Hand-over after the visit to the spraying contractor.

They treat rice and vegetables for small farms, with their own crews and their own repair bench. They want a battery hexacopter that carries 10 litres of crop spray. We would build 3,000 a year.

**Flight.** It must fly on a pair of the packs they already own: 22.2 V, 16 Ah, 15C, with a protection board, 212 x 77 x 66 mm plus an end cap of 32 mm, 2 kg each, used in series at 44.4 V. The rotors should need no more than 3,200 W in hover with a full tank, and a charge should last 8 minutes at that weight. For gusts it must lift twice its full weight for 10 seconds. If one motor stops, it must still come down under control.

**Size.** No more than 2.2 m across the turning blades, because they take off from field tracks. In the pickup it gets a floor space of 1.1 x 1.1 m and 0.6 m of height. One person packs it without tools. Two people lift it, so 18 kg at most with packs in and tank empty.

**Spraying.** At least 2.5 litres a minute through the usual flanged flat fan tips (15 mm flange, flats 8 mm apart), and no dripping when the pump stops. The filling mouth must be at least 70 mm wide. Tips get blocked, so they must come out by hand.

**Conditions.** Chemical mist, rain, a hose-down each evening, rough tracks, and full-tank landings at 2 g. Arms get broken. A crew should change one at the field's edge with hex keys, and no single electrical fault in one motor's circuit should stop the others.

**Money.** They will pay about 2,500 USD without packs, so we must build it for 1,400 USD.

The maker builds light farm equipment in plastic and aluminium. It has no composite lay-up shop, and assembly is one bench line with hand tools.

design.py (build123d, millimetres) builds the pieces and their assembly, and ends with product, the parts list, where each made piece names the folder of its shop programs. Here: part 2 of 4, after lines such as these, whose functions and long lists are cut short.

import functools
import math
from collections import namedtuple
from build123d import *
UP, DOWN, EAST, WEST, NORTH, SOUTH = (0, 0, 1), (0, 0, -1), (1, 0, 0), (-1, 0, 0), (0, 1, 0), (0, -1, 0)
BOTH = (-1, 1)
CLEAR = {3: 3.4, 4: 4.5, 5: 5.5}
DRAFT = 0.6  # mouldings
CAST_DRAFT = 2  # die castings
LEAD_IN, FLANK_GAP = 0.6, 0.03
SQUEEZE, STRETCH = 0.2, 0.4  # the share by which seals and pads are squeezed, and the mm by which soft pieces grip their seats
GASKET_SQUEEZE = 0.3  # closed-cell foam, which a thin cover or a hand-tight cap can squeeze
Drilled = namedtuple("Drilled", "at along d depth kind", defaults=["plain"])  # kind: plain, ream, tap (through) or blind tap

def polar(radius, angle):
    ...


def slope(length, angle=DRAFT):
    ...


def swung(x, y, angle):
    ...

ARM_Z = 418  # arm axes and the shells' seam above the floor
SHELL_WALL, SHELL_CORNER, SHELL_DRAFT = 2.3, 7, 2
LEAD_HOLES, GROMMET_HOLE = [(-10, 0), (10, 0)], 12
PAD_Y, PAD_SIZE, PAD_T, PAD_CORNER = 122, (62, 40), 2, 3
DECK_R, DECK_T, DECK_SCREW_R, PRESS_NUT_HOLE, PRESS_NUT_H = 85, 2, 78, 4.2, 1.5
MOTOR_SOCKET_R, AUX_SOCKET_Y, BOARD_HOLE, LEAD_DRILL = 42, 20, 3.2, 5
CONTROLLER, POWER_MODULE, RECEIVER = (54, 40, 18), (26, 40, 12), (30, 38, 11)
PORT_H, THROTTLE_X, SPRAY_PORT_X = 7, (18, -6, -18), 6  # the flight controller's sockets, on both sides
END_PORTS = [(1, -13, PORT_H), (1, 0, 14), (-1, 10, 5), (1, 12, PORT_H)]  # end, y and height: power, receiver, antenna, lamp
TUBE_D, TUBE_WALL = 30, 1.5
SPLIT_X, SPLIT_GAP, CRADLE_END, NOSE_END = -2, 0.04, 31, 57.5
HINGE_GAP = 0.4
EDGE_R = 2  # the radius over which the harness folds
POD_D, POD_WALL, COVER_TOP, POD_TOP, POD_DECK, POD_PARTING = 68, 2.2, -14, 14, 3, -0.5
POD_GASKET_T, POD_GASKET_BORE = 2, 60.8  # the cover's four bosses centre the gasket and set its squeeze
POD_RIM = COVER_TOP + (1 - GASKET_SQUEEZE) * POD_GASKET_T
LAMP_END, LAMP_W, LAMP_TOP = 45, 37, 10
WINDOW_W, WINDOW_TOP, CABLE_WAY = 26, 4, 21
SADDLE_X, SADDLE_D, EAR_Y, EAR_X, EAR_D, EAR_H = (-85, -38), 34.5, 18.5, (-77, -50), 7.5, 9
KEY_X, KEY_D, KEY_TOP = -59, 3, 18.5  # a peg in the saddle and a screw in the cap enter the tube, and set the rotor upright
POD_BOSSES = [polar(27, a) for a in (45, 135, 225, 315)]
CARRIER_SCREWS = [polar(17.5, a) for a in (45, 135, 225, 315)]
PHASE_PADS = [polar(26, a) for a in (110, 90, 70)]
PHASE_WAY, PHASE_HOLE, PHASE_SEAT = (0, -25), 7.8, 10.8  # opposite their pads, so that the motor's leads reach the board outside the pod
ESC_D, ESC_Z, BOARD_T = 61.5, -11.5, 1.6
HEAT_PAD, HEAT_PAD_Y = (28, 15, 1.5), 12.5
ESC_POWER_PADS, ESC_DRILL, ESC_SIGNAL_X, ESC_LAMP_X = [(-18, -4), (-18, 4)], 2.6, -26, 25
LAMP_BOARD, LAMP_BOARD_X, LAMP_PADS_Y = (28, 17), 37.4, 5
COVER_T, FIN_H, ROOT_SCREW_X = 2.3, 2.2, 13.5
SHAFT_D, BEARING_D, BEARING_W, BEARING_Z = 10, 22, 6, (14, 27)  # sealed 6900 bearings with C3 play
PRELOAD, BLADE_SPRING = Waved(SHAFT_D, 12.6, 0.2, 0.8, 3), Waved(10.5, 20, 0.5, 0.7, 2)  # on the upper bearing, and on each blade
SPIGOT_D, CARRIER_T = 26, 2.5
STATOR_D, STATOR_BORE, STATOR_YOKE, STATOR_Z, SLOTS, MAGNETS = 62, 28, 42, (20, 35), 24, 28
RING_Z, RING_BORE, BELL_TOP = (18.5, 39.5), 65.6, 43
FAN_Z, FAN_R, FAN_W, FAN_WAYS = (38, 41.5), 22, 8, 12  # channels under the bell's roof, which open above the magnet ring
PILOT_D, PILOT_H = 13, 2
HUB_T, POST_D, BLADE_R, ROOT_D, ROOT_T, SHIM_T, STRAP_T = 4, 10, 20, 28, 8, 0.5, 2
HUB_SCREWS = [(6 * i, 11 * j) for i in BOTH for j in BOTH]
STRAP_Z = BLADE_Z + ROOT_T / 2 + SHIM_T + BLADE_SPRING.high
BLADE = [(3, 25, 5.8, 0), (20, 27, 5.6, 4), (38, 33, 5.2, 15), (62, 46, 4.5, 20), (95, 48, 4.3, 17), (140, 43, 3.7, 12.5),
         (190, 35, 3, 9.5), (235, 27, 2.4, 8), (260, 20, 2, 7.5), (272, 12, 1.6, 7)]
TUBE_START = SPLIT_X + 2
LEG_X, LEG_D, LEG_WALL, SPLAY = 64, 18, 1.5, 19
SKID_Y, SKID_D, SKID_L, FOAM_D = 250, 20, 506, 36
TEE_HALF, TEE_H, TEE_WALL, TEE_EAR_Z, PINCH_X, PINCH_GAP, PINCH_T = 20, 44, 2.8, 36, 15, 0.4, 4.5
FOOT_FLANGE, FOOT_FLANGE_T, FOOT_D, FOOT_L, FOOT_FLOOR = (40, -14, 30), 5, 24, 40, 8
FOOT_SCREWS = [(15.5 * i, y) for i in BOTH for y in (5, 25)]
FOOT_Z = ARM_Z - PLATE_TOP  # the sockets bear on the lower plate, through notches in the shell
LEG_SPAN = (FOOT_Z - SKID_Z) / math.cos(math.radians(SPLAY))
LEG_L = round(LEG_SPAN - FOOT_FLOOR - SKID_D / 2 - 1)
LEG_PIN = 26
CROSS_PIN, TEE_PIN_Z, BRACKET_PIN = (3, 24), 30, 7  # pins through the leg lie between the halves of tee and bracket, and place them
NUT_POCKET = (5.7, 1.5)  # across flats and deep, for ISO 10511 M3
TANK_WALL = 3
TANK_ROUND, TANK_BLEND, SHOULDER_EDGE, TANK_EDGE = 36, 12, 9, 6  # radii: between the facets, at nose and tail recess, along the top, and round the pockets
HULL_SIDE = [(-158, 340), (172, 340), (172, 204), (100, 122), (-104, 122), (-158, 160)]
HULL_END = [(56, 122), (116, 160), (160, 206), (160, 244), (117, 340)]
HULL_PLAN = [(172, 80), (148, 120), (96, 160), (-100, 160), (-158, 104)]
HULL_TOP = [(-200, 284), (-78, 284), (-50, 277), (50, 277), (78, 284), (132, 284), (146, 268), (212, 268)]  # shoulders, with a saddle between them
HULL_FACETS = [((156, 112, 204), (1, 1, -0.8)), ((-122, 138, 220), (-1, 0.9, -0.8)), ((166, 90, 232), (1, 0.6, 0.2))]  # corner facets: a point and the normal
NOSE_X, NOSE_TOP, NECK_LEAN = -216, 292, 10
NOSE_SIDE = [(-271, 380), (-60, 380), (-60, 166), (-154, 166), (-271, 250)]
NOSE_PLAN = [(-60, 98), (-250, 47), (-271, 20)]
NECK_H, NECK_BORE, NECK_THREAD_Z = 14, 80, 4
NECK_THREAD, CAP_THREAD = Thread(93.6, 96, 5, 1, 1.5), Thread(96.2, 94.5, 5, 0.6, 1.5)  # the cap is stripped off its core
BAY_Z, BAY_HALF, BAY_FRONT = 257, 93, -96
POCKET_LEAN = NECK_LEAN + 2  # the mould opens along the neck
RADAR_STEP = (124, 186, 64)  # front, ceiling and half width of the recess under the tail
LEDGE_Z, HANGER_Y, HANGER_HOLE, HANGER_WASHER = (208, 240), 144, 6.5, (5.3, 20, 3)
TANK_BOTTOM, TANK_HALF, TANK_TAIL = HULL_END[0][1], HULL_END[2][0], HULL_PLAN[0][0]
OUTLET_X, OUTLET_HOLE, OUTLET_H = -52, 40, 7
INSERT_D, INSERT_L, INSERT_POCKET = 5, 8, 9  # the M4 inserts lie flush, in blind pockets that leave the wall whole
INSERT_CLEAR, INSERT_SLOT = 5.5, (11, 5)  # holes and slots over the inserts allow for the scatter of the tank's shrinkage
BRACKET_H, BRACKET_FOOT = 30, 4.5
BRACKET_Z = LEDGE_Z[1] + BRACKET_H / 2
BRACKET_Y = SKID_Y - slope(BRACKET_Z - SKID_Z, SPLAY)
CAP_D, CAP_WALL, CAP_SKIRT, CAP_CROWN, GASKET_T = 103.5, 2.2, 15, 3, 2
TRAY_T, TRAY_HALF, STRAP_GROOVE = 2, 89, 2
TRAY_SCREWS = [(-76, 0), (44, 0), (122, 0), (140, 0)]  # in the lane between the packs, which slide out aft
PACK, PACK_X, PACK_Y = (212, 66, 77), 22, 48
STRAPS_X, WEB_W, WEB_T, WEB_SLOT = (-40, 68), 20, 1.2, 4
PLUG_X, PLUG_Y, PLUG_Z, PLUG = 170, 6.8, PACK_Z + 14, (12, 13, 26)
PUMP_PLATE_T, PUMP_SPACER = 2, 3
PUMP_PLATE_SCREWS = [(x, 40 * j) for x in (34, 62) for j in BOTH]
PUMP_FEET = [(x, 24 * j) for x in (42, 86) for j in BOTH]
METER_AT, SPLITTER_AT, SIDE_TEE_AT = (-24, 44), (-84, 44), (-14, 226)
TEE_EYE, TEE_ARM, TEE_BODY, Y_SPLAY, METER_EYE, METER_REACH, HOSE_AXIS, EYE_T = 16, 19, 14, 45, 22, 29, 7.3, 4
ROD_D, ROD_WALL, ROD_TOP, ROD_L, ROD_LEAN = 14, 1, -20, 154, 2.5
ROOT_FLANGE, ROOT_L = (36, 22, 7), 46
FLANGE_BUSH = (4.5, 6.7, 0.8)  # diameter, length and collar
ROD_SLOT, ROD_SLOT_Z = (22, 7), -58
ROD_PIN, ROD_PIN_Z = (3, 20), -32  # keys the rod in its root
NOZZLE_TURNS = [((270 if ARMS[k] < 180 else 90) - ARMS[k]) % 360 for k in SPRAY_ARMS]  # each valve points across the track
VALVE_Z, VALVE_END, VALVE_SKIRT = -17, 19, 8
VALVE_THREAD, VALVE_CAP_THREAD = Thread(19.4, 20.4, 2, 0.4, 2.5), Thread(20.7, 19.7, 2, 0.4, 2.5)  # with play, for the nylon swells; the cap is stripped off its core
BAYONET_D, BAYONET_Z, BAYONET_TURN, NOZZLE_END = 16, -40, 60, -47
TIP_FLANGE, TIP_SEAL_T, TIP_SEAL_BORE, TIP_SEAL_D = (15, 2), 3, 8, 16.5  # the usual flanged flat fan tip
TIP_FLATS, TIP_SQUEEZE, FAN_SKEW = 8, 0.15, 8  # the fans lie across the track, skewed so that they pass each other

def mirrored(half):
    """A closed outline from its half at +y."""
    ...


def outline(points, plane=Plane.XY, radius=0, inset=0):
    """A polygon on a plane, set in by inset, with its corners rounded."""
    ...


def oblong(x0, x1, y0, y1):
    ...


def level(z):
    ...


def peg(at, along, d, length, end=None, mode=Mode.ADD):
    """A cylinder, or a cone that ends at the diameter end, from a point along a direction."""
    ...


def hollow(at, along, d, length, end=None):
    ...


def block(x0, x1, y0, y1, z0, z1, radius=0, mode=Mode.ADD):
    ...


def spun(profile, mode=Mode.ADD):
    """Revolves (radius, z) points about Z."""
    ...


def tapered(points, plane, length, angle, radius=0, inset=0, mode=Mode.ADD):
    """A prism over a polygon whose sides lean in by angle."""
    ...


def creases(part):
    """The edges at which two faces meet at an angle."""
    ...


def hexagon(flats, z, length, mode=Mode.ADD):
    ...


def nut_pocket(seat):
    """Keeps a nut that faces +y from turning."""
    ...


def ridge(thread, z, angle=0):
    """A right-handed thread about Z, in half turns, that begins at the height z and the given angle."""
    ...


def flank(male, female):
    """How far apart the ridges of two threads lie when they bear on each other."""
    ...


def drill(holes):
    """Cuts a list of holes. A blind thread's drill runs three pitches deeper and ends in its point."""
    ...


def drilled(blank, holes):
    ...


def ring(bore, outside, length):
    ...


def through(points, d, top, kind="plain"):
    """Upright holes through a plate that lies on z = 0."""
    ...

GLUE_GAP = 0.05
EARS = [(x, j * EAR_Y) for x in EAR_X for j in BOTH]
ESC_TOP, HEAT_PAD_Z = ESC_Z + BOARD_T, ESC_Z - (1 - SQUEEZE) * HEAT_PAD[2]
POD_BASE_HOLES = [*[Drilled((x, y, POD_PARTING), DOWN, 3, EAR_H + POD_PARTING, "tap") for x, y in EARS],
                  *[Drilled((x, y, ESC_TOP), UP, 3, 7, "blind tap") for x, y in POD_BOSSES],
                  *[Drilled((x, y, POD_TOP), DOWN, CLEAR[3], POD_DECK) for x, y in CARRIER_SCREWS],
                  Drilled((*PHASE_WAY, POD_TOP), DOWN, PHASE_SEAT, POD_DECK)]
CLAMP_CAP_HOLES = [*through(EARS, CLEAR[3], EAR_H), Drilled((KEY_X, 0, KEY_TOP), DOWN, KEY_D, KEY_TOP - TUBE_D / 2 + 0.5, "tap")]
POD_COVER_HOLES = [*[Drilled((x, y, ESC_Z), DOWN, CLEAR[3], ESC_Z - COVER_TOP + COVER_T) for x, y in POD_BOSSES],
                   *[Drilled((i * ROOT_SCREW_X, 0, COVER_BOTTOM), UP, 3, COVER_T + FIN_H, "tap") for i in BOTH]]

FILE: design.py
CARRIER_HOLES = [*[Drilled((x, y, POD_TOP), UP, 3, STATOR_Z[0] - POD_TOP, "tap") for x, y in CARRIER_SCREWS],
                 Drilled((*PHASE_WAY, POD_TOP), UP, PHASE_HOLE, CARRIER_T)]
BELL_BOSS_Z = STATOR_Z[1] + 1
BELL_HOLES = [Drilled((x, y, BELL_TOP), DOWN, 3, BELL_TOP - BELL_BOSS_Z, "tap") for x, y in HUB_SCREWS]


@functools.cache
def pod_room():
    """The inside of the pod base and of its lamp box, with the window: all open downward."""
    with BuildPart() as room:
        high, d = POD_TOP - POD_DECK - POD_RIM, POD_D - 2 * POD_WALL - 0.6
        peg((0, 0, POD_RIM), UP, d, high, d - 2 * slope(high, CAST_DRAFT))
        tapered(oblong(20, LAMP_END, -LAMP_W / 2, LAMP_W / 2), level(POD_RIM), LAMP_TOP - POD_WALL - POD_RIM, CAST_DRAFT, 1.5, POD_WALL)
        for x, y in POD_BOSSES:
            boss = Plane(origin=(x, y, ESC_TOP), x_dir=(x, y, 0), z_dir=UP)
            tapered(oblong(-3, 9, -3, 3), boss, POD_TOP - ESC_TOP, -CAST_DRAFT, 2.8, mode=Mode.SUBTRACT)
        extrude(outline(window_outline(), Plane.YZ.offset(LAMP_END - 6)), 8)
        peg((0, 0, POD_TOP - POD_DECK), UP, SPIGOT_D + 0.4, POD_DECK, SPIGOT_D + 0.1)
    return room.part


def window_outline(gap=0):
    half = WINDOW_W / 2 - gap
    return [(-half - 0.7, POD_RIM), (half + 0.7, POD_RIM), (half, WINDOW_TOP - gap), (-half, WINDOW_TOP - gap)]


@functools.cache
def pod_cable_way():
    with BuildPart() as way:
        peg((SADDLE_X[1], 0, 0), EAST, CABLE_WAY, 10, CABLE_WAY - 1.2)
    return way.part


def tube_shell(side, end):
    """Half of the tube clamp, above or below the parting, with its four ears."""
    half = SADDLE_D / 2
    with BuildPart() as shell:
        peg((SADDLE_X[0], 0, side * 0.5), EAST, SADDLE_D - 0.5, end - SADDLE_X[0])
        tapered(oblong(SADDLE_X[0], end, -half - 2, half + 2), level(side * 0.5), side * (half + 1), CAST_DRAFT, mode=Mode.INTERSECT)
        for x, y in EARS:
            peg((x, y, side * 0.5), (0, 0, side), EAR_D + 0.7, EAR_H - 0.5, EAR_D)
    return shell.part


@functools.cache
def pod_base_casting():
    with BuildPart() as base:
        high, low = POD_TOP - POD_PARTING, POD_RIM - POD_PARTING
        spun([(0, POD_RIM), (POD_D / 2 + slope(low, 1.5), POD_RIM), (POD_D / 2, POD_PARTING), (POD_D / 2 - slope(high, 1.5), POD_TOP), (0, POD_TOP)])
        for length in (low, LAMP_TOP - POD_PARTING):
            tapered(oblong(20, LAMP_END, -LAMP_W / 2, LAMP_W / 2), level(POD_PARTING), length, 1.5, 4)
            tapered(oblong(-3.5, 3.5, -POD_D / 2, 0), level(POD_PARTING), math.copysign(3, length), 1.2)  # land for the gate
        add(tube_shell(-1, SADDLE_X[1] + 3))
        with BuildPart():
            peg((SADDLE_X[1], 0, POD_PARTING), EAST, SADDLE_D - 1, 13)
            side = [(SADDLE_X[1], POD_RIM), (-20, POD_RIM), (-20, POD_TOP), (SADDLE_X[1], POD_TOP)]
            extrude(outline(side, Plane.XZ), SADDLE_D, both=True, mode=Mode.INTERSECT)
        tapered(mirrored([(-18, 27), (-42, 21), (EAR_X[0], 20)]), level(POD_PARTING), -4.5, 3)  # flanges carry the bending into the cup
        with BuildPart(mode=Mode.SUBTRACT):
            peg((SADDLE_X[0] - 1, 0, 0), EAST, TUBE_D, SADDLE_X[1] - SADDLE_X[0] + 3)
            block(SADDLE_X[1] - 1, SADDLE_X[1] + 2, -SADDLE_D / 2, SADDLE_D / 2, POD_PARTING, POD_TOP)
            split(bisect_by=Plane(origin=(SADDLE_X[1], 0, -TUBE_D / 2), z_dir=(-1, 0, slope(1, 2.5))))
        peg((KEY_X, 0, -TUBE_D / 2 - 0.5), UP, KEY_D + 0.05, TUBE_WALL + 0.4, KEY_D - 0.25)
        add(pod_room(), mode=Mode.SUBTRACT)
        add(pod_cable_way(), mode=Mode.SUBTRACT)
    return base.part


def make_pod_base():
    return drilled(pod_base_casting(), POD_BASE_HOLES)


@functools.cache
def clamp_cap_casting():
    with BuildPart() as cap:
        add(tube_shell(1, SADDLE_X[1] - 0.5))
        peg((KEY_X, 0, KEY_TOP), DOWN, 6.5, 3, 7)
        hollow((SADDLE_X[0] - 1, 0, 0), EAST, TUBE_D, SADDLE_X[1] - SADDLE_X[0] + 2)
        for x in (-76, -67):
            tapered(oblong(x - 2, x + 2, -10, 10), level(10), 8, -4, 1.5, mode=Mode.SUBTRACT)
    return cap.part


def make_clamp_cap():
    return drilled(clamp_cap_casting(), CLAMP_CAP_HOLES)


@functools.cache
def pod_cover_casting():
    """The finned lid under the pod: the speed controller's heat sink and the drop rod's seat."""
    under, d = COVER_TOP - COVER_T, POD_D - 0.7
    with BuildPart() as cover:
        peg((0, 0, COVER_TOP), DOWN, d, COVER_T, d - 1.6)
        tapered(oblong(20, LAMP_END, -LAMP_W / 2, LAMP_W / 2), level(COVER_TOP), -COVER_T, 3, 4, 0.35)
        tapered(oblong(-19, 19, -11.5, 11.5), level(under), -FIN_H, 8, 6)
        for j in BOTH:
            for y, half in ((15.5, 13), (20, 13), (24.5, 13), (29, 10)):  # fins
                tapered(oblong(-half, half, j * y - 1, j * y + 1), level(under), -FIN_H, 7)
        for x, y in POD_BOSSES:
            peg((x, y, COVER_TOP), UP, 6.6, ESC_Z - COVER_TOP, 6)
        w, l, t = HEAT_PAD
        tapered(oblong(-w / 2, w / 2, HEAT_PAD_Y - l / 2, HEAT_PAD_Y + l / 2), level(COVER_TOP), ESC_Z - t / 2 - COVER_TOP, 8, PAD_CORNER + 1, -1.5)
        block(-w / 2 - 0.1, w / 2 + 0.1, HEAT_PAD_Y - l / 2 - 0.1, HEAT_PAD_Y + l / 2 + 0.1, HEAT_PAD_Z, ESC_Z, PAD_CORNER, Mode.SUBTRACT)  # nest for the heat pad
    return cover.part


def make_pod_cover():
    return drilled(pod_cover_casting(), POD_COVER_HOLES)


def make_pod_gasket():
    with BuildPart() as gasket:
        peg((0, 0, 0), UP, POD_D - 0.7, POD_GASKET_T)
        extrude(outline(oblong(20, LAMP_END, -LAMP_W / 2, LAMP_W / 2), radius=4, inset=0.35), POD_GASKET_T)
        hollow((0, 0, 0), UP, POD_GASKET_BORE, POD_GASKET_T)
    return gasket.part


def make_phase_bung():
    """Shuts the way of the motor's leads through the pod's deck."""
    return ring(PHASE_HOLE, PHASE_SEAT + STRETCH, POD_DECK)


def make_heat_pad():
    with BuildPart() as pad:
        with BuildSketch():
            RectangleRounded(*HEAT_PAD[:2], PAD_CORNER)
        extrude(amount=HEAT_PAD[2])
    return pad.part


def make_speed_controller():
    with BuildPart() as board:
        with BuildSketch():
            Circle(ESC_D / 2)
            with Locations(*POD_BOSSES):
                Circle(BOARD_HOLE / 2, mode=Mode.SUBTRACT)
            with Locations(*ESC_POWER_PADS, *PHASE_PADS):
                Circle(ESC_DRILL / 2, mode=Mode.SUBTRACT)
        extrude(amount=BOARD_T)
    return board.part


def make_lamp_board():
    with BuildPart() as board:
        with BuildSketch():
            RectangleRounded(*LAMP_BOARD, 1)
        extrude(amount=BOARD_T)
    return board.part


LENS_BACK = LAMP_BOARD_X + BOARD_T
LAMP_Z = POD_RIM + LAMP_BOARD[1] / 2


def lens_room():
    with BuildPart() as room:
        tapered(window_outline(), Plane.YZ.offset(LENS_BACK), LAMP_END - 1.5 - LENS_BACK, 2, 1, 1.9)
    return room.part


def make_lamp_lens():
    with BuildPart() as lens:
        tapered(oblong(-14.8, 14.8, POD_RIM, WINDOW_TOP + 1.5), Plane.YZ.offset(LENS_BACK), 2.2, 1, 0.8)  # flange behind the wall
        tapered(window_outline(0.1), Plane.YZ.offset(LENS_BACK), LAMP_END + 0.2 - LENS_BACK, 1.2, 0.8, 0.02)
        add(lens_room(), mode=Mode.SUBTRACT)
    return lens.part


_SEAT, _TUBE = (BEARING_D - 0.02) / 2, STATOR_BORE / 2 - 0.02  # the bearings' seats are N6, tight up to 95 C
CARRIER_FOOT = POD_TOP - 2.5
CARRIER_UPPER = [(_TUBE - 0.5, STATOR_Z[1]), (_TUBE, STATOR_Z[1] - 0.5), (_TUBE, STATOR_Z[0]), (STATOR_YOKE / 2, STATOR_Z[0]),
                 (STATOR_YOKE / 2, POD_TOP + CARRIER_T), (POD_D / 2 - 0.4, POD_TOP + CARRIER_T - 0.7), (POD_D / 2 - 0.4, POD_TOP)]  # the flange sheds water outward
CARRIER_LOWER = [(SPIGOT_D / 2 - 0.5, CARRIER_FOOT), (SPIGOT_D / 2, CARRIER_FOOT + 0.5), (SPIGOT_D / 2, POD_TOP)]
# The bearings go in from opposite ends, against a shoulder between them
LOWER_SEAT = [(_SEAT + 0.5, CARRIER_FOOT), (_SEAT, CARRIER_FOOT + 0.5), (_SEAT, BEARING_Z[0] + BEARING_W), (_SEAT - 1, BEARING_Z[0] + BEARING_W)]
UPPER_SEAT = [(_SEAT + 0.5, STATOR_Z[1]), (_SEAT, STATOR_Z[1] - 0.5), (_SEAT, BEARING_Z[1]), (_SEAT - 1, BEARING_Z[1])]
_HUB_Z = BEARING_Z[1] + BEARING_W + PRELOAD.high
BELL_UNDER = [(6.7, _HUB_Z), (7.5, _HUB_Z + 0.8), (7.5, BELL_BOSS_Z), (16, BELL_BOSS_Z), (17.5, FAN_Z[0]), (RING_BORE / 2 - 0.03, FAN_Z[0]),
              (RING_BORE / 2 - 0.03, RING_Z[1]), (POD_D / 2, RING_Z[1]), (POD_D / 2, BELL_TOP - 1)]
CIRCLIP_Z = BEARING_Z[0] - 1
SHAFT_END, SHAFT_PRESS = CIRCLIP_Z - 1.5, 0.04
SHAFT_SIDE = [(SHAFT_D / 2 - 0.5, SHAFT_END), (SHAFT_D / 2, SHAFT_END + 0.5), (SHAFT_D / 2, _HUB_Z), ((SHAFT_D + SHAFT_PRESS) / 2, _HUB_Z + 0.5),
              ((SHAFT_D + SHAFT_PRESS) / 2, BELL_TOP), (PILOT_D / 2 - 0.03, BELL_TOP), (PILOT_D / 2 - 0.03, BELL_TOP + PILOT_H)]
CIRCLIP_GROOVE = (9.6, 1.1)  # DIN 471, 10 mm shaft


def make_stator_carrier():
    with BuildPart() as carrier:
        spun([*CARRIER_UPPER, *reversed(CARRIER_LOWER), *LOWER_SEAT, *reversed(UPPER_SEAT)])
        drill(CARRIER_HOLES)
    return carrier.part


def make_bell():
    """Shut on top against rain. Its channels are a radial fan, which draws air in under the magnet ring and up between the coils."""
    with BuildPart() as bell:
        spun([(SHAFT_D / 2, _HUB_Z), *BELL_UNDER, (POD_D / 2 - 1, BELL_TOP), (SHAFT_D / 2 + 0.5, BELL_TOP), (SHAFT_D / 2, BELL_TOP - 0.5)])
        with BuildSketch(level(FAN_Z[0])):
            with PolarLocations((FAN_R + POD_D / 2) / 2, FAN_WAYS):
                SlotCenterToCenter(POD_D / 2 - FAN_R, FAN_W)
        extrude(amount=FAN_Z[1] - FAN_Z[0], mode=Mode.SUBTRACT)
        drill(BELL_HOLES)
    return bell.part


def make_motor_shaft():
    with BuildPart() as shaft:
        spun([(0, SHAFT_END), *SHAFT_SIDE, (0, BELL_TOP + PILOT_H)])
        spun(oblong(CIRCLIP_GROOVE[0] / 2, SHAFT_D, CIRCLIP_Z, CIRCLIP_Z + CIRCLIP_GROOVE[1]), Mode.SUBTRACT)
    return shaft.part


POST_TOP = STRAP_Z - BELL_TOP  # the bolts draw the strap onto the posts; wave washers set the blades' friction
STRAP_HOLE, POST_END = 6, POST_TOP + STRAP_T - 0.3  # each post ends in a spigot in the strap, which so takes half of the blades' pull
HUB_PLAN = mirrored([(30, 10.5), (10, 15.5), (-10, 15.5), (-30, 10.5)])
COUNTERSINK, POST_THREAD = 6.8, 11
STRAP, SHIM, POST_PLAY, SPIGOT_PLAY, HUB_CORNER = (60, 20, 9), (POST_D + 0.2, 20), 0.1, 0.04, 4.5
STRAP_HOLES = through([(i * BLADE_R, 0) for i in BOTH], STRAP_HOLE, STRAP_T, "ream")


def make_propeller_hub():
    with BuildPart() as hub:
        extrude(outline(HUB_PLAN, radius=HUB_CORNER), HUB_T)
        for i in BOTH:
            peg((i * BLADE_R, 0, 0), UP, POST_D - POST_PLAY, POST_TOP)
            peg((i * BLADE_R, 0, 0), UP, STRAP_HOLE - SPIGOT_PLAY, POST_END)
        for x, y in HUB_SCREWS:
            hollow((x, y, HUB_T), DOWN, COUNTERSINK, COUNTERSINK / 2, 0)
        drill([*through([(0, 0)], PILOT_D, HUB_T), *through(HUB_SCREWS, CLEAR[3], HUB_T), *[Drilled((i * BLADE_R, 0, POST_END), DOWN, 4, POST_THREAD, "blind tap") for i in BOTH]])
    return hub.part


def make_propeller_strap():
    with BuildPart() as strap:
        with BuildSketch():
            RectangleRounded(*STRAP)
        extrude(amount=STRAP_T)
        drill(STRAP_HOLES)
    return strap.part


BLADE_HOLES = [Drilled((0, 0, ROOT_T / 2), DOWN, POST_D, ROOT_T, "ream")]
AEROFOIL = [(1, 0.11), (0.75, 0.27), (0.5, 0.43), (0.27, 0.5), (0.1, 0.41), (0.025, 0.24)]  # share of the chord, half thickness


def blade_point(station, hand, share, side=0):
    """A point of a blade's section: share of the chord from the leading edge, side mm above the camber line."""
    x, chord, _, angle = station
    y, z = swung((0.4 - share) * chord, side + 0.16 * min(angle / 8, 1) * chord * share * (1 - share), angle)
    return x, hand * y, z


@functools.cache
def blade_moulding(hand):
    """hand 1 turns anticlockwise seen from above, -1 clockwise."""
    sections = []
    for station in BLADE:
        top, bottom = ([blade_point(station, hand, share, j * max(half * station[2], 0.42)) for share, half in AEROFOIL] for j in (1, -1))
        with BuildLine() as section:
            Spline(*top, blade_point(station, hand, 0), *reversed(bottom))
            Line(bottom[0], top[0])
        sections.append(Face(section.wire()))
    with BuildPart() as blade:
        loft(sections)
        spun([(0, -ROOT_T / 2), (ROOT_D / 2 - 0.05, -ROOT_T / 2), (ROOT_D / 2, 0), (ROOT_D / 2 - 0.05, ROOT_T / 2), (0, ROOT_T / 2)])
        hollow((0, 0, -ROOT_T / 2), UP, POST_D - 0.3, ROOT_T, POST_D - 0.5)
        for j in BOTH:  # the eye is cored from both faces
            with BuildSketch(level(j * ROOT_T / 2)):
                with PolarLocations((POST_D + ROOT_D) / 4, 10):
                    Circle(1.75)
            extrude(amount=2.5, dir=(0, 0, -j), taper=2, mode=Mode.SUBTRACT)
    return blade.part


def make_blade_ccw():
    return drilled(blade_moulding(1), BLADE_HOLES)


def make_blade_cw():
    return drilled(blade_moulding(-1), BLADE_HOLES)


def make_blade_washer():
    return ring(*SHIM, SHIM_T)


# ---- Landing gear. A leg's own z runs up its axis from the socket's face; +y is inboard
FOOT_FACE = Plane.XY.rotated((SPLAY, 0, 0))
LEG_SOCKET_HOLES = [*[Drilled(tuple(FOOT_FACE.from_local_coords(p)), tuple(-FOOT_FACE.z_dir), 3, FOOT_FLANGE_T, "tap") for p in FOOT_SCREWS],
                    Drilled((FOOT_D / 2, 0, -LEG_PIN), WEST, 3.2, FOOT_D)]
CROSS_PINS_Z = [(BRACKET_Z - FOOT_Z) / math.cos(math.radians(SPLAY)) + BRACKET_PIN, TEE_PIN_Z - LEG_SPAN]
LEG_HOLES = [Drilled((LEG_D / 2, 0, FOOT_FLOOR - LEG_PIN), WEST, 3.2, LEG_D), *[Drilled((LEG_D / 2, 0, FOOT_FLOOR + z), WEST, CROSS_PIN[0], LEG_D, "ream") for z in CROSS_PINS_Z]]
SKID_HOLES = [Drilled((i * LEG_X, SKID_D / 2, 0), SOUTH, 3.2, SKID_D) for i in BOTH]


@functools.cache
def leg_socket_casting():
    with BuildPart() as socket:
        width, y0, y1 = FOOT_FLANGE
        tapered(oblong(-width / 2, width / 2, y0, y1 - 1), level(11), -23, 1.5, 3, -0.3)
        split(bisect_by=FOOT_FACE.offset(-FOOT_FLANGE_T))
        peg((0, 0, 6), DOWN, FOOT_D + 2 * slope(LEG_PIN + 6, 1), FOOT_L + 6, FOOT_D - 2 * slope(FOOT_L - LEG_PIN, 1))
        split(bisect_by=FOOT_FACE, keep=Keep.BOTTOM)
        hollow((0, 0, -FOOT_L), UP, LEG_D - 0.6, FOOT_L - FOOT_FLOOR - 0.3, LEG_D - 2.6)
        hollow((0, 0, -FOOT_L), UP, LEG_D + 2 * LEAD_IN, 1.2, LEG_D - 2 * LEAD_IN)
        hollow((0, 0, 6), DOWN, LEG_D, FOOT_FLOOR + 3, LEG_D - 1.4)  # cored from the face
    return socket.part


def make_leg_socket():
    with BuildPart() as socket:
        add(leg_socket_casting())
        hollow((0, 0, -FOOT_FLOOR), DOWN, LEG_D + 2 * GLUE_GAP, FOOT_L)
        drill(LEG_SOCKET_HOLES)
    return socket.part


def make_leg():
    with BuildPart() as leg:
        peg((0, 0, 0), DOWN, LEG_D, LEG_L)
        hollow((0, 0, 0), DOWN, LEG_D - 2 * LEG_WALL, LEG_L)
        drill(LEG_HOLES)
    return leg.part


def make_skid():
    with BuildPart() as skid:
        peg((-SKID_L / 2, 0, 0), EAST, SKID_D, SKID_L)
        hollow((-SKID_L / 2, 0, 0), EAST, SKID_D - 2 * LEG_WALL, SKID_L)
        drill(SKID_HOLES)
    return skid.part


FOAM_X = LEG_X + TEE_HALF + 1


def make_skid_sleeve():
    return ring(SKID_D - STRETCH, FOAM_D, SKID_L / 2 - FOAM_X)


TEE_BOSS = SKID_D / 2 + TEE_WALL + 0.2
TEE_BOLTS = [(-PINCH_X, PINCH_T, TEE_EAR_Z), (PINCH_X, PINCH_T, TEE_EAR_Z), (0, TEE_BOSS, 0)]


def pin_room(middle):
    d, length = CROSS_PIN
    peg(Vector(middle) - (length / 2 + 0.3, 0, 0), EAST, d + 0.1, length + 0.6)


@functools.cache
def tee_room():
    with BuildPart() as room:
        peg((-TEE_HALF - 2, 0, 0), EAST, SKID_D, 2 * TEE_HALF + 4)
        peg((0, 0, 0), UP, LEG_D, TEE_H + 2)
        pin_room((0, 0, TEE_PIN_Z))
    return room.part


def make_skid_tee():
    """One of two like halves that three bolts draw onto leg and skid, at 0.3 N m."""
    with BuildPart() as tee:
        peg((-TEE_HALF, 0, 0), EAST, SKID_D + 2 * TEE_WALL, 2 * TEE_HALF)
        peg((0, 0, 0), UP, LEG_D + 2 * TEE_WALL, TEE_H)
        for x, y, z in TEE_BOLTS:
            peg((x, 0, z), NORTH, 10.5, y + NUT_POCKET[1], 9.5)
        web = [(10, TEE_EAR_Z - 15), (PINCH_X + 3, TEE_EAR_Z - 3), (PINCH_X + 3, TEE_EAR_Z + 3), (10, TEE_H - 0.5)]  # carries the ears
        tapered([*web, *[(-x, z) for x, z in reversed(web)]], Plane.XZ, -PINCH_T, 1)
        tapered(oblong(-TEE_HALF, TEE_HALF, -TEE_HALF, TEE_H), Plane.XZ.offset(-PINCH_GAP), -TEE_HALF, 1, mode=Mode.INTERSECT)
        add(tee_room(), mode=Mode.SUBTRACT)
        for x, y, z in TEE_BOLTS:
            hollow((x, y, z), SOUTH, CLEAR[3] + 0.1, 5, CLEAR[3] - 0.1)
            nut_pocket((x, y, z))
    return tee.part


# Tank brackets: origin on the leg's axis, z upright, +y inboard
LEG_UP = Vector(0, *polar(1, 90 - SPLAY))
BRACKET_SPLIT = Plane(origin=(0, 0, 0), x_dir=EAST, z_dir=LEG_UP.cross(Vector(EAST)))
BRACKET_EAR = PINCH_T + 2  # the seats of the pinch bolts, which are tightened to 0.3 N m
BRACKET_HOLES = [Drilled((0, BRACKET_Y - HANGER_Y, -BRACKET_H / 2), UP, CLEAR[5], BRACKET_FOOT)]


@functools.cache
def leg_room():
    with BuildPart() as room:
        peg(LEG_UP * -BRACKET_H, LEG_UP, LEG_D, 2 * BRACKET_H)
        pin_room(LEG_UP * BRACKET_PIN)
    return room.part


@functools.cache
def bracket_half(side):
    low = -BRACKET_H / 2
    with BuildPart() as half:
        peg(LEG_UP * -BRACKET_H, LEG_UP, LEG_D + 2 * TEE_WALL, 2 * BRACKET_H)
        tapered(oblong(-30, 30, low + 1, -low), Plane.XZ.offset(side * 8), -side * 30, 1, mode=Mode.INTERSECT)
        with BuildPart():  # a flange along the split carries the ears
            tapered(mirrored([(PINCH_X + 3, 3), (11, 13), (-11, 13), (-PINCH_X - 3, 3)]), Plane.XZ.offset(side * 8), -side * 20, 1)
            split(bisect_by=BRACKET_SPLIT.offset(side * PINCH_T), keep=Keep.BOTTOM if side > 0 else Keep.TOP)
        for i in BOTH:
            peg((i * PINCH_X, -side * 3, 0), (0, side, 0), 10.5, BRACKET_EAR + 3 + NUT_POCKET[1] * (side > 0), 9.5)
        if side > 0:  # the foot that lies on the tank's ledge; its gussets keep the nut from turning
            reach = BRACKET_Y - HANGER_Y + 7
            tapered(oblong(-11, 11, low, low + BRACKET_FOOT), Plane.XZ.offset(6), -reach - 6, DRAFT, inset=-slope(reach - 19))
            for i in BOTH:
                with BuildPart():
                    tapered(oblong(i * 3.95, i * 7, low + 2, 6), Plane.XZ, -reach, DRAFT)
                    split(bisect_by=Plane(origin=(0, reach - 2, low + BRACKET_FOOT - 0.5), z_dir=(0, -0.6, -1)))
        split(bisect_by=BRACKET_SPLIT.offset(side * PINCH_GAP), keep=Keep.TOP if side > 0 else Keep.BOTTOM)
        add(leg_room(), mode=Mode.SUBTRACT)
        for i in BOTH:
            hollow((i * PINCH_X, side * BRACKET_EAR, 0), (0, -side, 0), CLEAR[3] + 0.2, 8, CLEAR[3] - 0.1)
            if side > 0:
                nut_pocket((i * PINCH_X, BRACKET_EAR, 0))
    return half.part


def make_tank_bracket():
    return drilled(bracket_half(1), BRACKET_HOLES)


def make_bracket_cap():
    return bracket_half(-1)


# ---- Tank
NECK = Plane(origin=(NOSE_X, 0, NOSE_TOP)).rotated((0, -NECK_LEAN, 0))
BROW = [*[(p.X, p.Z) for p in (NECK.from_local_coords((x, 0, 0)) for x in (-110, 56))], (-114, 268), (0, 268)]
T_EYE, Y_EYE = polar(TEE_EYE, -45), polar(TEE_EYE, -20)
_SPLITTER_EYE = (SPLITTER_AT[0] - T_EYE[1], SPLITTER_AT[1] - T_EYE[0])
_BILGE = (Vector(0, *HULL_END[1]) - Vector(0, *HULL_END[0])).normalized()
_BILGE_SEAT = Vector(10, *HULL_END[0]) + _BILGE * 33
TAIL_SEATS = [(TANK_TAIL, 20 * j, 226) for j in BOTH]

INSERT_SEATS = [*[((x, y, BAY_Z), DOWN) for x, y in TRAY_SCREWS],
                *[((x, y, TANK_BOTTOM), UP) for x, y in [*PUMP_PLATE_SCREWS, (METER_AT[0], METER_AT[1] - METER_EYE), _SPLITTER_EYE]],
                *[((SIDE_TEE_AT[0] - j * Y_EYE[0], j * TANK_HALF, SIDE_TEE_AT[1] + Y_EYE[1]), (0, -j, 0)) for j in BOTH],
                *[(at, WEST) for at in TAIL_SEATS], *[((143, 49 * j, RADAR_STEP[1]), UP) for j in BOTH],  # from here on they are spare, for a radar or a second pump
                *[((_BILGE_SEAT.X, j * _BILGE_SEAT.Y, _BILGE_SEAT.Z), (0, -j * _BILGE.Z, _BILGE.Y)) for j in BOTH], ((-14, -METER_AT[1], TANK_BOTTOM), UP)]
TANK_HOLES = [Drilled((OUTLET_X, 0, TANK_BOTTOM), UP, OUTLET_HOLE, TANK_WALL + 1)]
TANK_MOUTH = Drilled(NECK.offset(NECK_H).origin, -NECK.z_dir, NECK_BORE, TANK_WALL + 1)


def recess(points, plane, length, lean, radius, wall):
    """A drafted pocket with a rounded floor; grown by wall, it is what the pocket takes from the room inside."""
    with BuildPart() as pocket:
        tapered(points, plane.offset(math.copysign(radius, length)), length, -lean, inset=radius)
        offset(amount=radius + wall, kind=Kind.ARC)
    return pocket.part


def melted(side, plan, facets, top, edge, wall):
    """A body between facets that melt into one another, cut off by the line top with the radius edge."""
    with BuildPart() as body:
        extrude(outline(side, Plane.XZ, inset=TANK_ROUND), 200, both=True)
        extrude(outline([*HULL_END, *[(-y, z) for y, z in reversed(HULL_END)]], Plane.YZ, inset=TANK_ROUND), 300, both=True, mode=Mode.INTERSECT)
        extrude(outline(mirrored(plan), inset=TANK_ROUND), ARM_Z, mode=Mode.INTERSECT)
        for (x, y, z), (u, v, w) in facets:
            for j in BOTH:
                split(bisect_by=Plane(origin=(x, j * y, z), z_dir=(u, j * v, w)).offset(-TANK_ROUND), keep=Keep.BOTTOM)
        offset(amount=TANK_ROUND - wall, kind=Kind.ARC)
        extrude(outline([*top, (top[-1][0], 0), (top[0][0], 0)], Plane.XZ, TANK_BLEND - wall, wall), 200, both=True, mode=Mode.INTERSECT)
        fillet(creases(body.part), edge - wall)
    return body.part


def scallop(j, wall):
    """The round hollow under a ledge, in which the hanger bolt's washer lies."""
    with BuildPart() as pocket:
        with BuildSketch(level(LEDGE_Z[0] - 3)):
            with Locations((0, j * 20)):
                SlotCenterToCenter(40, HANGER_WASHER[1], rotation=90)
        extrude(amount=60, dir=DOWN, taper=-POCKET_LEAN)
        offset(amount=3 + wall, kind=Kind.ARC)
    return pocket.part


def tank_skin(wall):
    with BuildPart() as tank:
        add(melted(HULL_SIDE, HULL_PLAN, HULL_FACETS, HULL_TOP, SHOULDER_EDGE, wall))
        add(melted(NOSE_SIDE, NOSE_PLAN, (), BROW, TANK_EDGE, wall))
        fillet(creases(tank.part), TANK_BLEND + wall)
        front, ceiling, half = RADAR_STEP
        add(recess(oblong(front, 220, -half, half), level(ceiling), -70, 20, 10, wall), mode=Mode.SUBTRACT)
        fillet(creases(tank.part), TANK_BLEND - wall)
        add([recess(oblong(BAY_FRONT, 220, -BAY_HALF, BAY_HALF), level(BAY_Z), 60, POCKET_LEAN, 4, wall),  # battery bay
             *[recess(oblong(i * LEG_X - 20, i * LEG_X + 20, j * (HANGER_Y - 14), j * 200), level(LEDGE_Z[1]), 60, POCKET_LEAN, 4, wall) for i in BOTH for j in BOTH]],  # a ledge at each leg
            mode=Mode.SUBTRACT)
        fillet(creases(tank.part), TANK_EDGE - wall)
        add([Pos(i * LEG_X, j * HANGER_Y) * scallop(j, wall) for i in BOTH for j in BOTH], mode=Mode.SUBTRACT)
        fillet(creases(tank.part), TANK_EDGE - wall)
    return tank.part


def tank_pins(wall):
    """Strap grooves, bolt tunnels and the inserts' pockets; with wall, the skin that forms over them."""
    foot, high = wall / 3, LEDGE_Z[1] - LEDGE_Z[0]

    def flared(d):
        r = d / 2 + wall
        return [(0, -1), (r + 2 * foot, -1), (r + 2 * foot, wall - foot), (r, wall + foot)] if wall else [(0, -1), (r, -1)]

    with BuildPart() as groove:  # the battery straps pass under the tray
        tapered(oblong(-WEB_W / 2 - 2, WEB_W / 2 + 2, 5 - TRAY_HALF, TRAY_HALF - 5), level(BAY_Z - STRAP_GROOVE - wall), STRAP_GROOVE + 0.5, -45, 2, -0.4 * wall)
    with BuildPart() as tunnel:
        spun([*flared(HANGER_HOLE), *[(r, high - z) for r, z in reversed(flared(HANGER_HOLE))]])
    with BuildPart() as pocket:
        spun([*flared(INSERT_D), (INSERT_D / 2 + wall, INSERT_POCKET + wall), (0, INSERT_POCKET + wall)])
        if wall:
            fillet(pocket.edges().group_by(Axis.Z)[-1], wall)
    return [*[Pos(x, 0) * groove.part for x in STRAPS_X], *[Pos(i * LEG_X, j * HANGER_Y, LEDGE_Z[0]) * tunnel.part for i in BOTH for j in BOTH],
            *[Plane(origin=at, z_dir=way) * pocket.part for at, way in INSERT_SEATS]]


@functools.cache
def tank_body(wall=0, stock=0):
    """The tank as a solid, or with wall the room in it. The neck and its thread are moulded with it, with stock on the crest."""
    with BuildPart() as neck:
        peg((0, 0, -2 * TANK_WALL), UP, NECK_THREAD.root - 2 * wall, NECK_H + 2 * TANK_WALL - wall)
        fillet(neck.edges().group_by(Axis.Z)[-1], 1.5 if wall else 1)
        if not wall:
            add(ridge(NECK_THREAD._replace(crest=NECK_THREAD.crest + 2 * stock, tip=NECK_THREAD.tip - 2 * slope(stock, 30)), NECK_THREAD_Z))
    with BuildPart() as tank:
        add([tank_skin(wall), NECK * neck.part])
        add(tank_pins(wall), mode=Mode.SUBTRACT)
    return tank.part


def make_tank():
    with BuildPart() as tank:
        add(tank_body())
        add(tank_body(TANK_WALL), mode=Mode.SUBTRACT)
        drill([TANK_MOUTH, *TANK_HOLES])
    return tank.part


LID_Z = NECK_H + (1 - GASKET_SQUEEZE) * GASKET_T
CAP_ROOM = [(0, -CAP_SKIRT), (CAP_THREAD.root / 2 + slope(CAP_SKIRT, 0.7), -CAP_SKIRT), (CAP_THREAD.root / 2, 0), (39.5, 0), (39, CAP_CROWN), (3, CAP_CROWN),
            (3, CAP_CROWN + CAP_WALL), (0, CAP_CROWN + CAP_WALL)]


def make_filler_cap():
    """z = 0 is the face that presses the gasket."""
    skirt, top = CAP_THREAD.root / 2 + CAP_WALL, CAP_CROWN + CAP_WALL
    with BuildPart() as rib:
        tapered(oblong(skirt - 1.2, CAP_D / 2, -1.7, 1.7), level(-CAP_SKIRT), CAP_SKIRT, 1, 0.8)
    with BuildPart() as cap:
        spun([(0, -CAP_SKIRT), (skirt + 0.3, -CAP_SKIRT), (skirt, CAP_WALL - 1.2), (skirt - 1.2, CAP_WALL), (42, CAP_WALL), (41, top), (0, top)])
        with PolarLocations(0, 24):
            add(rib.part)
        with BuildSketch(level(top)):  # ribs on the crown
            with PolarLocations(25, 6):
                SlotOverall(28, 2)
        extrude(amount=1.2, taper=10)
        spun(CAP_ROOM, Mode.SUBTRACT)
        add(ridge(CAP_THREAD, NECK_THREAD_Z - LID_Z - flank(NECK_THREAD, CAP_THREAD)))
    return cap.part


def make_cap_gasket():
    return ring(NECK_BORE, CAP_THREAD.root + STRETCH, GASKET_T)


TRAY_HOLES = through(TRAY_SCREWS[2:], INSERT_CLEAR, TRAY_T)
PUMP_PLATE_HOLES = [*through(PUMP_PLATE_SCREWS, INSERT_CLEAR, PUMP_PLATE_T), *through(PUMP_FEET, CLEAR[3], PUMP_PLATE_T)]


def make_battery_tray():
    """Slotted for the straps and for air."""
    with BuildPart() as tray:
        extrude(outline(mirrored([(PLUG_X, 36), (146, 36), (132, TRAY_HALF), (-87, TRAY_HALF)]), radius=6), TRAY_T)
        with BuildSketch():
            with Locations(*TRAY_SCREWS[:2]):
                SlotOverall(*INSERT_SLOT)
            for j in BOTH:
                with Locations(*[(x, j * PACK_Y + i * (PACK[1] + WEB_SLOT) / 2) for x in STRAPS_X for i in BOTH]):
                    SlotOverall(WEB_W + WEB_SLOT, WEB_SLOT)
                with Locations(*[(x, j * PACK_Y) for x in (-10, 6, 22, 38, 98, 114)]):
                    SlotOverall(46, 5, rotation=j * 70)
        extrude(amount=TRAY_T, mode=Mode.SUBTRACT)
        drill(TRAY_HOLES)
    return tray.part


def make_pump_plate():
    with BuildPart() as plate:
        extrude(outline(mirrored([(95, 32), (80, 32), (70, 48), (26, 48)]), radius=5), PUMP_PLATE_T)
        block(52, 78, -14, 14, 0, PUMP_PLATE_T, 5, Mode.SUBTRACT)
        drill(PUMP_PLATE_HOLES)
    return plate.part


# ---- Drop rods and nozzles. The rod's own z runs up its axis from the pod cover's face
ROD = Plane.XY.rotated((0, -ROD_LEAN, 0))
NOZZLE_SCREW = (0, 11.8, 10)  # its tip enters the rod, and sets the nozzle's aim; the rod has a hole for each of the two diagonal pairs of arms
ROD_HOLES = [Drilled((0, -ROD_D / 2, ROD_PIN_Z), NORTH, ROD_PIN[0] + 0.1, ROD_D),
             *[Drilled((*polar(ROD_D / 2, turn + 90), ROD_TOP - ROD_L + NOZZLE_SCREW[2]), (*polar(-1, turn + 90), 0), 3.1, 2 * ROD_WALL) for turn in sorted(set(NOZZLE_TURNS))]]


def make_rod_root():
    """Silicone, so that the rod gives way when it touches the ground."""
    w, l, t = ROOT_FLANGE
    face = Plane.XY.rotated((0, ROD_LEAN, 0))
    with BuildPart() as root:
        tapered(oblong(-w / 2, w / 2, -l / 2, l / 2), face, -t, 4, 8)
        spun([(0, -3), (9.5, -3), (8.5, -12), (10.5, -17), (9, -ROOT_L), (0, -ROOT_L)])
        hollow((0, 0, ROD_TOP), DOWN, ROD_D - STRETCH, ROOT_L)
        hollow((0, 0, ROD_TOP), UP, 8, -ROD_TOP - 4, 6)
        hollow((0, -ROD_D, ROD_PIN_Z), NORTH, ROD_PIN[0] - STRETCH, 2 * ROD_D)
        for i in BOTH:
            hollow((i * ROOT_SCREW_X, 0, 1), DOWN, FLANGE_BUSH[0], t + 2)
    return root.part


def make_drop_rod():
    with BuildPart() as rod:
        peg((0, 0, ROD_TOP), DOWN, ROD_D, ROD_L)
        hollow((0, 0, ROD_TOP), DOWN, ROD_D - 2 * ROD_WALL, ROD_L)
        with BuildSketch(Plane.YZ):
            with Locations((0, ROD_SLOT_Z)):
                SlotOverall(*ROD_SLOT, rotation=90)
        extrude(amount=-ROD_D, mode=Mode.SUBTRACT)
        drill(ROD_HOLES)
    return rod.part


# A nozzle's z = 0 is the rod's end and its valve points to +x
NOZZLE_SOCKET = 16
DIAPHRAGM_D, DIAPHRAGM_T = VALVE_THREAD.root - 0.2, 1
VALVE = Plane(origin=(VALVE_END + (1 - SQUEEZE) * DIAPHRAGM_T, 0, VALVE_Z), x_dir=UP, z_dir=EAST)  # the cap's face that presses the diaphragm
VALVE_THREAD_Z = 1.5 - VALVE_SKIRT
INLET_THREAD, INLET_BODY, FEED_STOP = (6, 4.5), (10, 18), 3  # the push-in fitting inside the rod's end
NOZZLE_HOLES = [Drilled((0, 0, 0), DOWN, INLET_THREAD[0], 6, "blind tap"), Drilled(NOZZLE_SCREW, SOUTH, 3, 5, "tap")]


@functools.cache
def nozzle_cores():
    """Inlet, valve chamber and outlet. Liquid fills the ring round the seat, lifts the diaphragm and leaves through the seat."""
    with BuildPart() as inlet:
        spun([(0, NOZZLE_SOCKET), (ROD_D / 2 + 0.25, NOZZLE_SOCKET), (ROD_D / 2 + GLUE_GAP, 0), (2.1, 0), (1.9, -12), (0, -12)])
    with BuildPart() as valve:
        peg((VALVE_END, 0, VALVE_Z), WEST, 15, VALVE_END + 3, 14.4)
        hollow((VALVE_END, 0, VALVE_Z), WEST, 6.6, VALVE_END + 3, 7.2)
        tapered(oblong(-3.3, 3.3, VALVE_Z - 9, VALVE_Z), Plane.YZ.offset(-3), 7, 1, mode=Mode.SUBTRACT)
        peg((VALVE_END, 0, VALVE_Z), WEST, 4.2, VALVE_END + 2, 3.7)
    with BuildPart() as outlet:
        spun([(0, NOZZLE_END), (4.5, NOZZLE_END), (4.2, -30), (1.7, -28), (1.5, VALVE_Z), (0, VALVE_Z)])
    return inlet.part, valve.part, outlet.part


@functools.cache
def nozzle_moulding():
    with BuildPart() as body:
        spun([(0, NOZZLE_SOCKET), (9, NOZZLE_SOCKET), (9, -1.5), (6, -4), (6, -26), (BAYONET_D / 2, -30),
              (BAYONET_D / 2, NOZZLE_END + 1.5), (BAYONET_D / 2 - 1.5, NOZZLE_END), (0, NOZZLE_END)])
        peg((VALVE_END, 0, VALVE_Z), WEST, VALVE_THREAD.root, VALVE_END + 4)
        peg((-4, 0, VALVE_Z), WEST, VALVE_THREAD.root, 3.5, 0)
        for j in BOTH:
            peg((0, j * 6, BAYONET_Z), (0, j, 0), 4.1, 6, 3.9)
        peg(NOZZLE_SCREW, SOUTH, 6.5, 4.5, 7)
        for core in nozzle_cores():
            add(core, mode=Mode.SUBTRACT)
        add([VALVE * turn for turn in ridge(VALVE_THREAD, VALVE_THREAD_Z)])
    return body.part


def make_nozzle_body():
    return drilled(nozzle_moulding(), NOZZLE_HOLES)


VALVE_SPRING = (0.6, 8, 6)  # wire, outside, fitted length
PLUNGER_D, PLUNGER_T = 12, 1
SPRING_SEAT = PLUNGER_T + VALVE_SPRING[2]
VALVE_CAP_ROOM = [(0, -VALVE_SKIRT), (VALVE_CAP_THREAD.root / 2, -VALVE_SKIRT), (VALVE_CAP_THREAD.root / 2, 0), (7.5, 0), (7, 2), (4.4, 3), (4.2, SPRING_SEAT), (0, SPRING_SEAT)]


def make_valve_cap():
    with BuildPart() as cap:
        spun([(0, -VALVE_SKIRT), (12.4, -VALVE_SKIRT), (12, 2.5), (7, 5.5), (6.6, SPRING_SEAT + 2), (0, SPRING_SEAT + 2)])
        with BuildSketch(level(-VALVE_SKIRT)):
            with PolarLocations(12, 8):
                Circle(1.5)
        extrude(amount=9.5, taper=1.5)
        spun(VALVE_CAP_ROOM, Mode.SUBTRACT)
        add(ridge(VALVE_CAP_THREAD, VALVE_THREAD_Z - flank(VALVE_THREAD, VALVE_CAP_THREAD)))
    return cap.part


def make_diaphragm():
    with BuildPart() as disc:
        peg((0, 0, 0), UP, DIAPHRAGM_D, DIAPHRAGM_T)
    return disc.part


def make_valve_plunger():
    """Spreads the spring's 5 N over the seat, and backs the diaphragm when it is lifted."""
    with BuildPart() as plunger:
        spun([(0, 0), (PLUNGER_D / 2, 0), (PLUNGER_D / 2 - 0.1, PLUNGER_T), (3.2, PLUNGER_T), (3, 3), (2.1, 3), (2, PLUNGER_T), (0, PLUNGER_T)])
    return plunger.part


def make_valve_spring():
    wire, outside, length = VALVE_SPRING
    return ring(outside - 2 * wire, outside, length)


TIP_Z = NOZZLE_END - (1 - TIP_SQUEEZE) * TIP_SEAL_T - TIP_FLANGE[1]
NOZZLE_CAP_TOP, NOZZLE_CAP_END = BAYONET_Z + 7, TIP_Z - 4
BAYONET_RIDGE = 0.15


@functools.cache
def nozzle_cap_room():
    """The bore, and the slot in its floor that takes the tip's flats, so that the bayonet sets the fan."""
    with BuildPart() as room:
        peg((0, 0, TIP_Z), DOWN, 12.4, TIP_Z - NOZZLE_CAP_END, 12.2)
        floor = level(NOZZLE_CAP_END).rotated((0, 0, FAN_SKEW - BAYONET_TURN / 2))
        tapered(oblong(-7, 7, -TIP_FLATS / 2, TIP_FLATS / 2), floor, TIP_Z - NOZZLE_CAP_END, -1, inset=-0.1, mode=Mode.INTERSECT)
        peg((0, 0, TIP_Z), UP, BAYONET_D + 0.3, NOZZLE_CAP_TOP - TIP_Z, BAYONET_D + 0.8)
    return room.part


@functools.cache
def bayonet_entries():
    """Two channels down which the body's pegs enter, a part turn from where they rest."""
    with BuildPart() as entries:
        plane = Plane(origin=(0, 0, NOZZLE_CAP_TOP), x_dir=(*polar(1, BAYONET_TURN / 2), 0), z_dir=UP)
        tapered(oblong(-2.5, 2.5, -12.6, 12.6), plane, BAYONET_Z - NOZZLE_CAP_TOP, 1)
    return entries.part


@functools.cache
def bayonet_window(j):
    """The slot in which a peg turns: a 9 degree ramp leads to a ridge, behind which the seal's spring keeps it."""
    with BuildPart() as window:
        plane = Plane(origin=(0, 0, BAYONET_Z), x_dir=EAST, z_dir=(0, j, 0))
        end, high, seat = 7.7, 2.6, 1.92
        slot = [(-end, -high), (end, -high), (end, seat), (3.8, seat), (2.8, seat - BAYONET_RIDGE), (1.8, seat - BAYONET_RIDGE), (-3.5, high), (-end, high)]
        tapered([(j * x, -j * z) for x, z in slot], plane.offset(2), 16, -1)
    return window.part


def make_nozzle_cap():
    with BuildPart() as cap:
        spun([(0, NOZZLE_CAP_TOP), (12.2, NOZZLE_CAP_TOP), (11.7, TIP_Z), (9, NOZZLE_CAP_END), (0, NOZZLE_CAP_END)])
        plane = Plane(origin=(0, 0, NOZZLE_CAP_TOP), x_dir=(*polar(1, BAYONET_TURN / 2), 0), z_dir=UP)
        tapered(oblong(-4.6, 4.6, -15.5, 15.5), plane, -13, 2, 1.5)  # wings
        for cutter in (nozzle_cap_room(), bayonet_entries(), bayonet_window(-1), bayonet_window(1)):
            add(cutter, mode=Mode.SUBTRACT)
    return cap.part


def make_tip_seal():
    return ring(TIP_SEAL_BORE, TIP_SEAL_D, TIP_SEAL_T)


# ---- Standard parts
def make_cap_screw(d, length):
    """ISO 4762"""
    head, key = {3: (5.5, 2.5), 4: (7, 3), 5: (8.5, 4)}[d]
    with BuildPart() as screw:
        spun([(0, -length), (0.38 * d, -length), (d / 2, 0.12 * d - length), (d / 2, 0), (head / 2, 0), (head / 2, 0.9 * d), (head / 2 - 0.1 * d, d), (0, d)])
        hexagon(key, d, -0.55 * d, Mode.SUBTRACT)
    return screw.part


def make_button_screw(d, length):
    """ISO 7380"""
    with BuildPart() as screw:
        spun([(0, -length), (0.38 * d, -length), (d / 2, 0.12 * d - length), (d / 2, 0), (0.95 * d, 0), (0.87 * d, 0.22 * d), (0.42 * d, 0.55 * d), (0, 0.55 * d)])
        hexagon((d + 1) / 2, 0.55 * d, -0.33 * d, Mode.SUBTRACT)
    return screw.part


def make_dowel_pin(d, length):
    """ISO 2338"""
    with BuildPart() as pin:
        peg((0, 0, 0), UP, d, length)
        chamfer(pin.edges().filter_by(GeomType.CIRCLE), 0.4)
    return pin.part


def make_countersunk_screw(length):
    """ISO 10642, M3"""
    with BuildPart() as screw:
        spun([(0, -length), (1.14, -length), (1.5, 0.36 - length), (1.5, -1.86), (3.36, 0), (0, 0)])
        hexagon(2, 0, -1.1, Mode.SUBTRACT)
    return screw.part


def make_insert(thread, d, length):
    with BuildPart() as insert:
        spun(oblong(thread / 2, d / 2, -length, 0))
    return insert.part


def make_flange_bush():
    """The screw tightens on this, not on the silicone round it."""
    with BuildPart() as bush:
        d, length, collar = FLANGE_BUSH
        spun([(1.6, 0), (d / 2, 0), (d / 2, length), (3.75, length), (3.75, length + collar), (1.6, length + collar)])
    return bush.part


def make_locknut(d):
    """ISO 10511"""
    flats, body, high = {3: (5.5, 2.4, 4), 4: (7, 3.2, 5), 5: (8, 4.7, 6.2)}[d]
    with BuildPart() as nut:
        hexagon(flats, 0, body)
        peg((0, 0, body), UP, 0.94 * flats, high - body, 0.8 * flats)
        hollow((0, 0, 0), UP, d, high)
    return nut.part


def make_press_nut():
    """Its knurled shank broaches into the laminate; the collar lies under z = 0."""
    with BuildPart() as nut:
        shank = PRESS_NUT_HOLE / 2 + 0.03
        spun([(1.5, -PRESS_NUT_H), (2.8, -PRESS_NUT_H), (2.8, 0), (shank, 0), (shank, PRESS_NUT_H), (1.5, PRESS_NUT_H)])
    return nut.part


def make_wave_washer(bore, outside, t, high, waves):
    wave = (high - t) / 2
    edges = [Edge.make_spline([(*polar(d / 2, a), wave + polar(wave, waves * a)[0]) for a in range(0, 360, 10)], periodic=True) for d in (bore, outside)]
    with BuildPart() as washer:
        extrude(Face.make_surface_from_curves(*edges), amount=t, dir=UP)
    return washer.part


def make_mouth_bush():
    """Its rounded lip covers the sawn end of the tube, which lies on z = 0."""
    seat, lip = TUBE_D / 2 - TUBE_WALL + 0.04, TUBE_START - SPLIT_X - HINGE_GAP
    with BuildPart() as bush:
        spun([(12.3, lip), (TUBE_D / 2 - 0.2, lip), (TUBE_D / 2 - 0.2, 0), (seat, 0), (seat, -9), (13, -10), (12.3, -10)])
        fillet(bush.edges().filter_by(GeomType.CIRCLE).group_by(Axis.Z)[-1].sort_by(SortBy.RADIUS)[0], EDGE_R)
    return bush.part


def make_circlip():
    inner = CIRCLIP_GROOVE[0] / 2
    with BuildPart() as clip:
        with BuildSketch():
            with Locations((0, 0.36)):
                Circle(inner + 1.44)
            with Locations((0, -inner - 1)):
                Rectangle(8.4, 4.6)
            Circle(inner + 3.3, mode=Mode.INTERSECT)
            Circle(inner, mode=Mode.SUBTRACT)
            Rectangle(2.4, 2 * inner, align=(Align.CENTER, Align.MAX), mode=Mode.SUBTRACT)
            with Locations((-2.7, -6), (2.7, -6)):
                Circle(0.75, mode=Mode.SUBTRACT)
        extrude(amount=1)
    return clip.part


def make_grommet():
    with BuildPart() as grommet:
        groove = GROMMET_HOLE / 2
        spun([(4, -2), (7, -2), (8, 0), (groove, 0), (groove, SHELL_WALL), (groove + 0.8, SHELL_WALL), (groove - 0.5, SHELL_WALL + 2), (4, SHELL_WALL + 2)])
    return grommet.part


def make_skid_plug():
    with BuildPart() as plug:
        spun([(0, 2), (9, 2), (SKID_D / 2, 0), (7.3, 0), (7.3, -10), (6, -10), (6, 0), (0, 0)])
        for z in (-2, -5, -8):  # fins, as the tube bends them
            spun([(7, z), (SKID_D / 2 - LEG_WALL + 0.04, z), (SKID_D / 2 - LEG_WALL + 0.04, z - 1), (7, z - 1.6)])
    return plug.part


# ---- Bought units
COIL_R = (STATOR_YOKE / 2 + 0.5, STATOR_D / 2 - 1.6)


def make_stator_stack():
    with BuildPart() as stack:
        with BuildSketch(level(STATOR_Z[0])):
            Circle(STATOR_YOKE / 2)
            with PolarLocations((STATOR_YOKE + STATOR_D) / 4 - 0.3, SLOTS):
                Rectangle((STATOR_D - STATOR_YOKE) / 2 + 0.5, 2.8)
            Circle(STATOR_BORE / 2, mode=Mode.SUBTRACT)
        extrude(amount=STATOR_Z[1] - STATOR_Z[0])
    return stack.part


def make_stator_windings():
    with BuildPart() as coils:
        revolve(outline(oblong(*COIL_R, STATOR_Z[0] - 2, STATOR_Z[1] + 1.8), Plane.XZ, 1.5).faces(), Axis.Z)
        add(make_stator_stack(), mode=Mode.SUBTRACT)
        with BuildSketch():  # the air's way between neighbouring coils
            with PolarLocations(COIL_R[1], SLOTS, 180 / SLOTS):
                Rectangle(10, 1.4)
        extrude(amount=BELL_TOP, mode=Mode.SUBTRACT)
    return coils.part


def make_magnet_ring():
    with BuildPart() as rotor:
        spun(oblong(RING_BORE / 2, POD_D / 2, *RING_Z))
        with BuildSketch(level(STATOR_Z[0])):
            with PolarLocations(STATOR_D / 2 + 1.2, MAGNETS):
                Rectangle(1.8, 5.5)
        extrude(amount=STATOR_Z[1] - STATOR_Z[0])
    return rotor.part


def make_module(size):
    """The case of flight controller, power module or receiver."""
    with BuildPart() as case:
        block(-size[0] / 2, size[0] / 2, -size[1] / 2, size[1] / 2, 0, size[2], 2)
        chamfer(case.edges().group_by(Axis.Z)[-1], 0.8)
    return case.part


def make_flight_controller():
    end, side = CONTROLLER[0] / 2, CONTROLLER[1] / 2
    with BuildPart() as controller:
        add(make_module(CONTROLLER))
        with Locations(*[(x, j * side, PORT_H) for x in THROTTLE_X for j in BOTH]):
            Box(10.5, 12, 2.8, mode=Mode.SUBTRACT)  # four pins at 2.54 mm: a servo socket's signal, +5 V and ground, then telemetry
        with Locations(*[(SPRAY_PORT_X, j * side, PORT_H) for j in BOTH]):
            Box(7.9, 12, 2.8, mode=Mode.SUBTRACT)  # three pins at 2.54 mm
        with Locations(*[(i * end, y, z) for i, y, z in END_PORTS]):
            Box(6, 6.5, 4.4, mode=Mode.SUBTRACT)  # JST GH
    return controller.part


def make_power_module():
    with BuildPart() as module:
        add(make_module(POWER_MODULE))
        with Locations((0, POWER_MODULE[1] / 2, PORT_H)):
            Box(10.4, 12, 5.4, mode=Mode.SUBTRACT)  # XT30
    return module.part
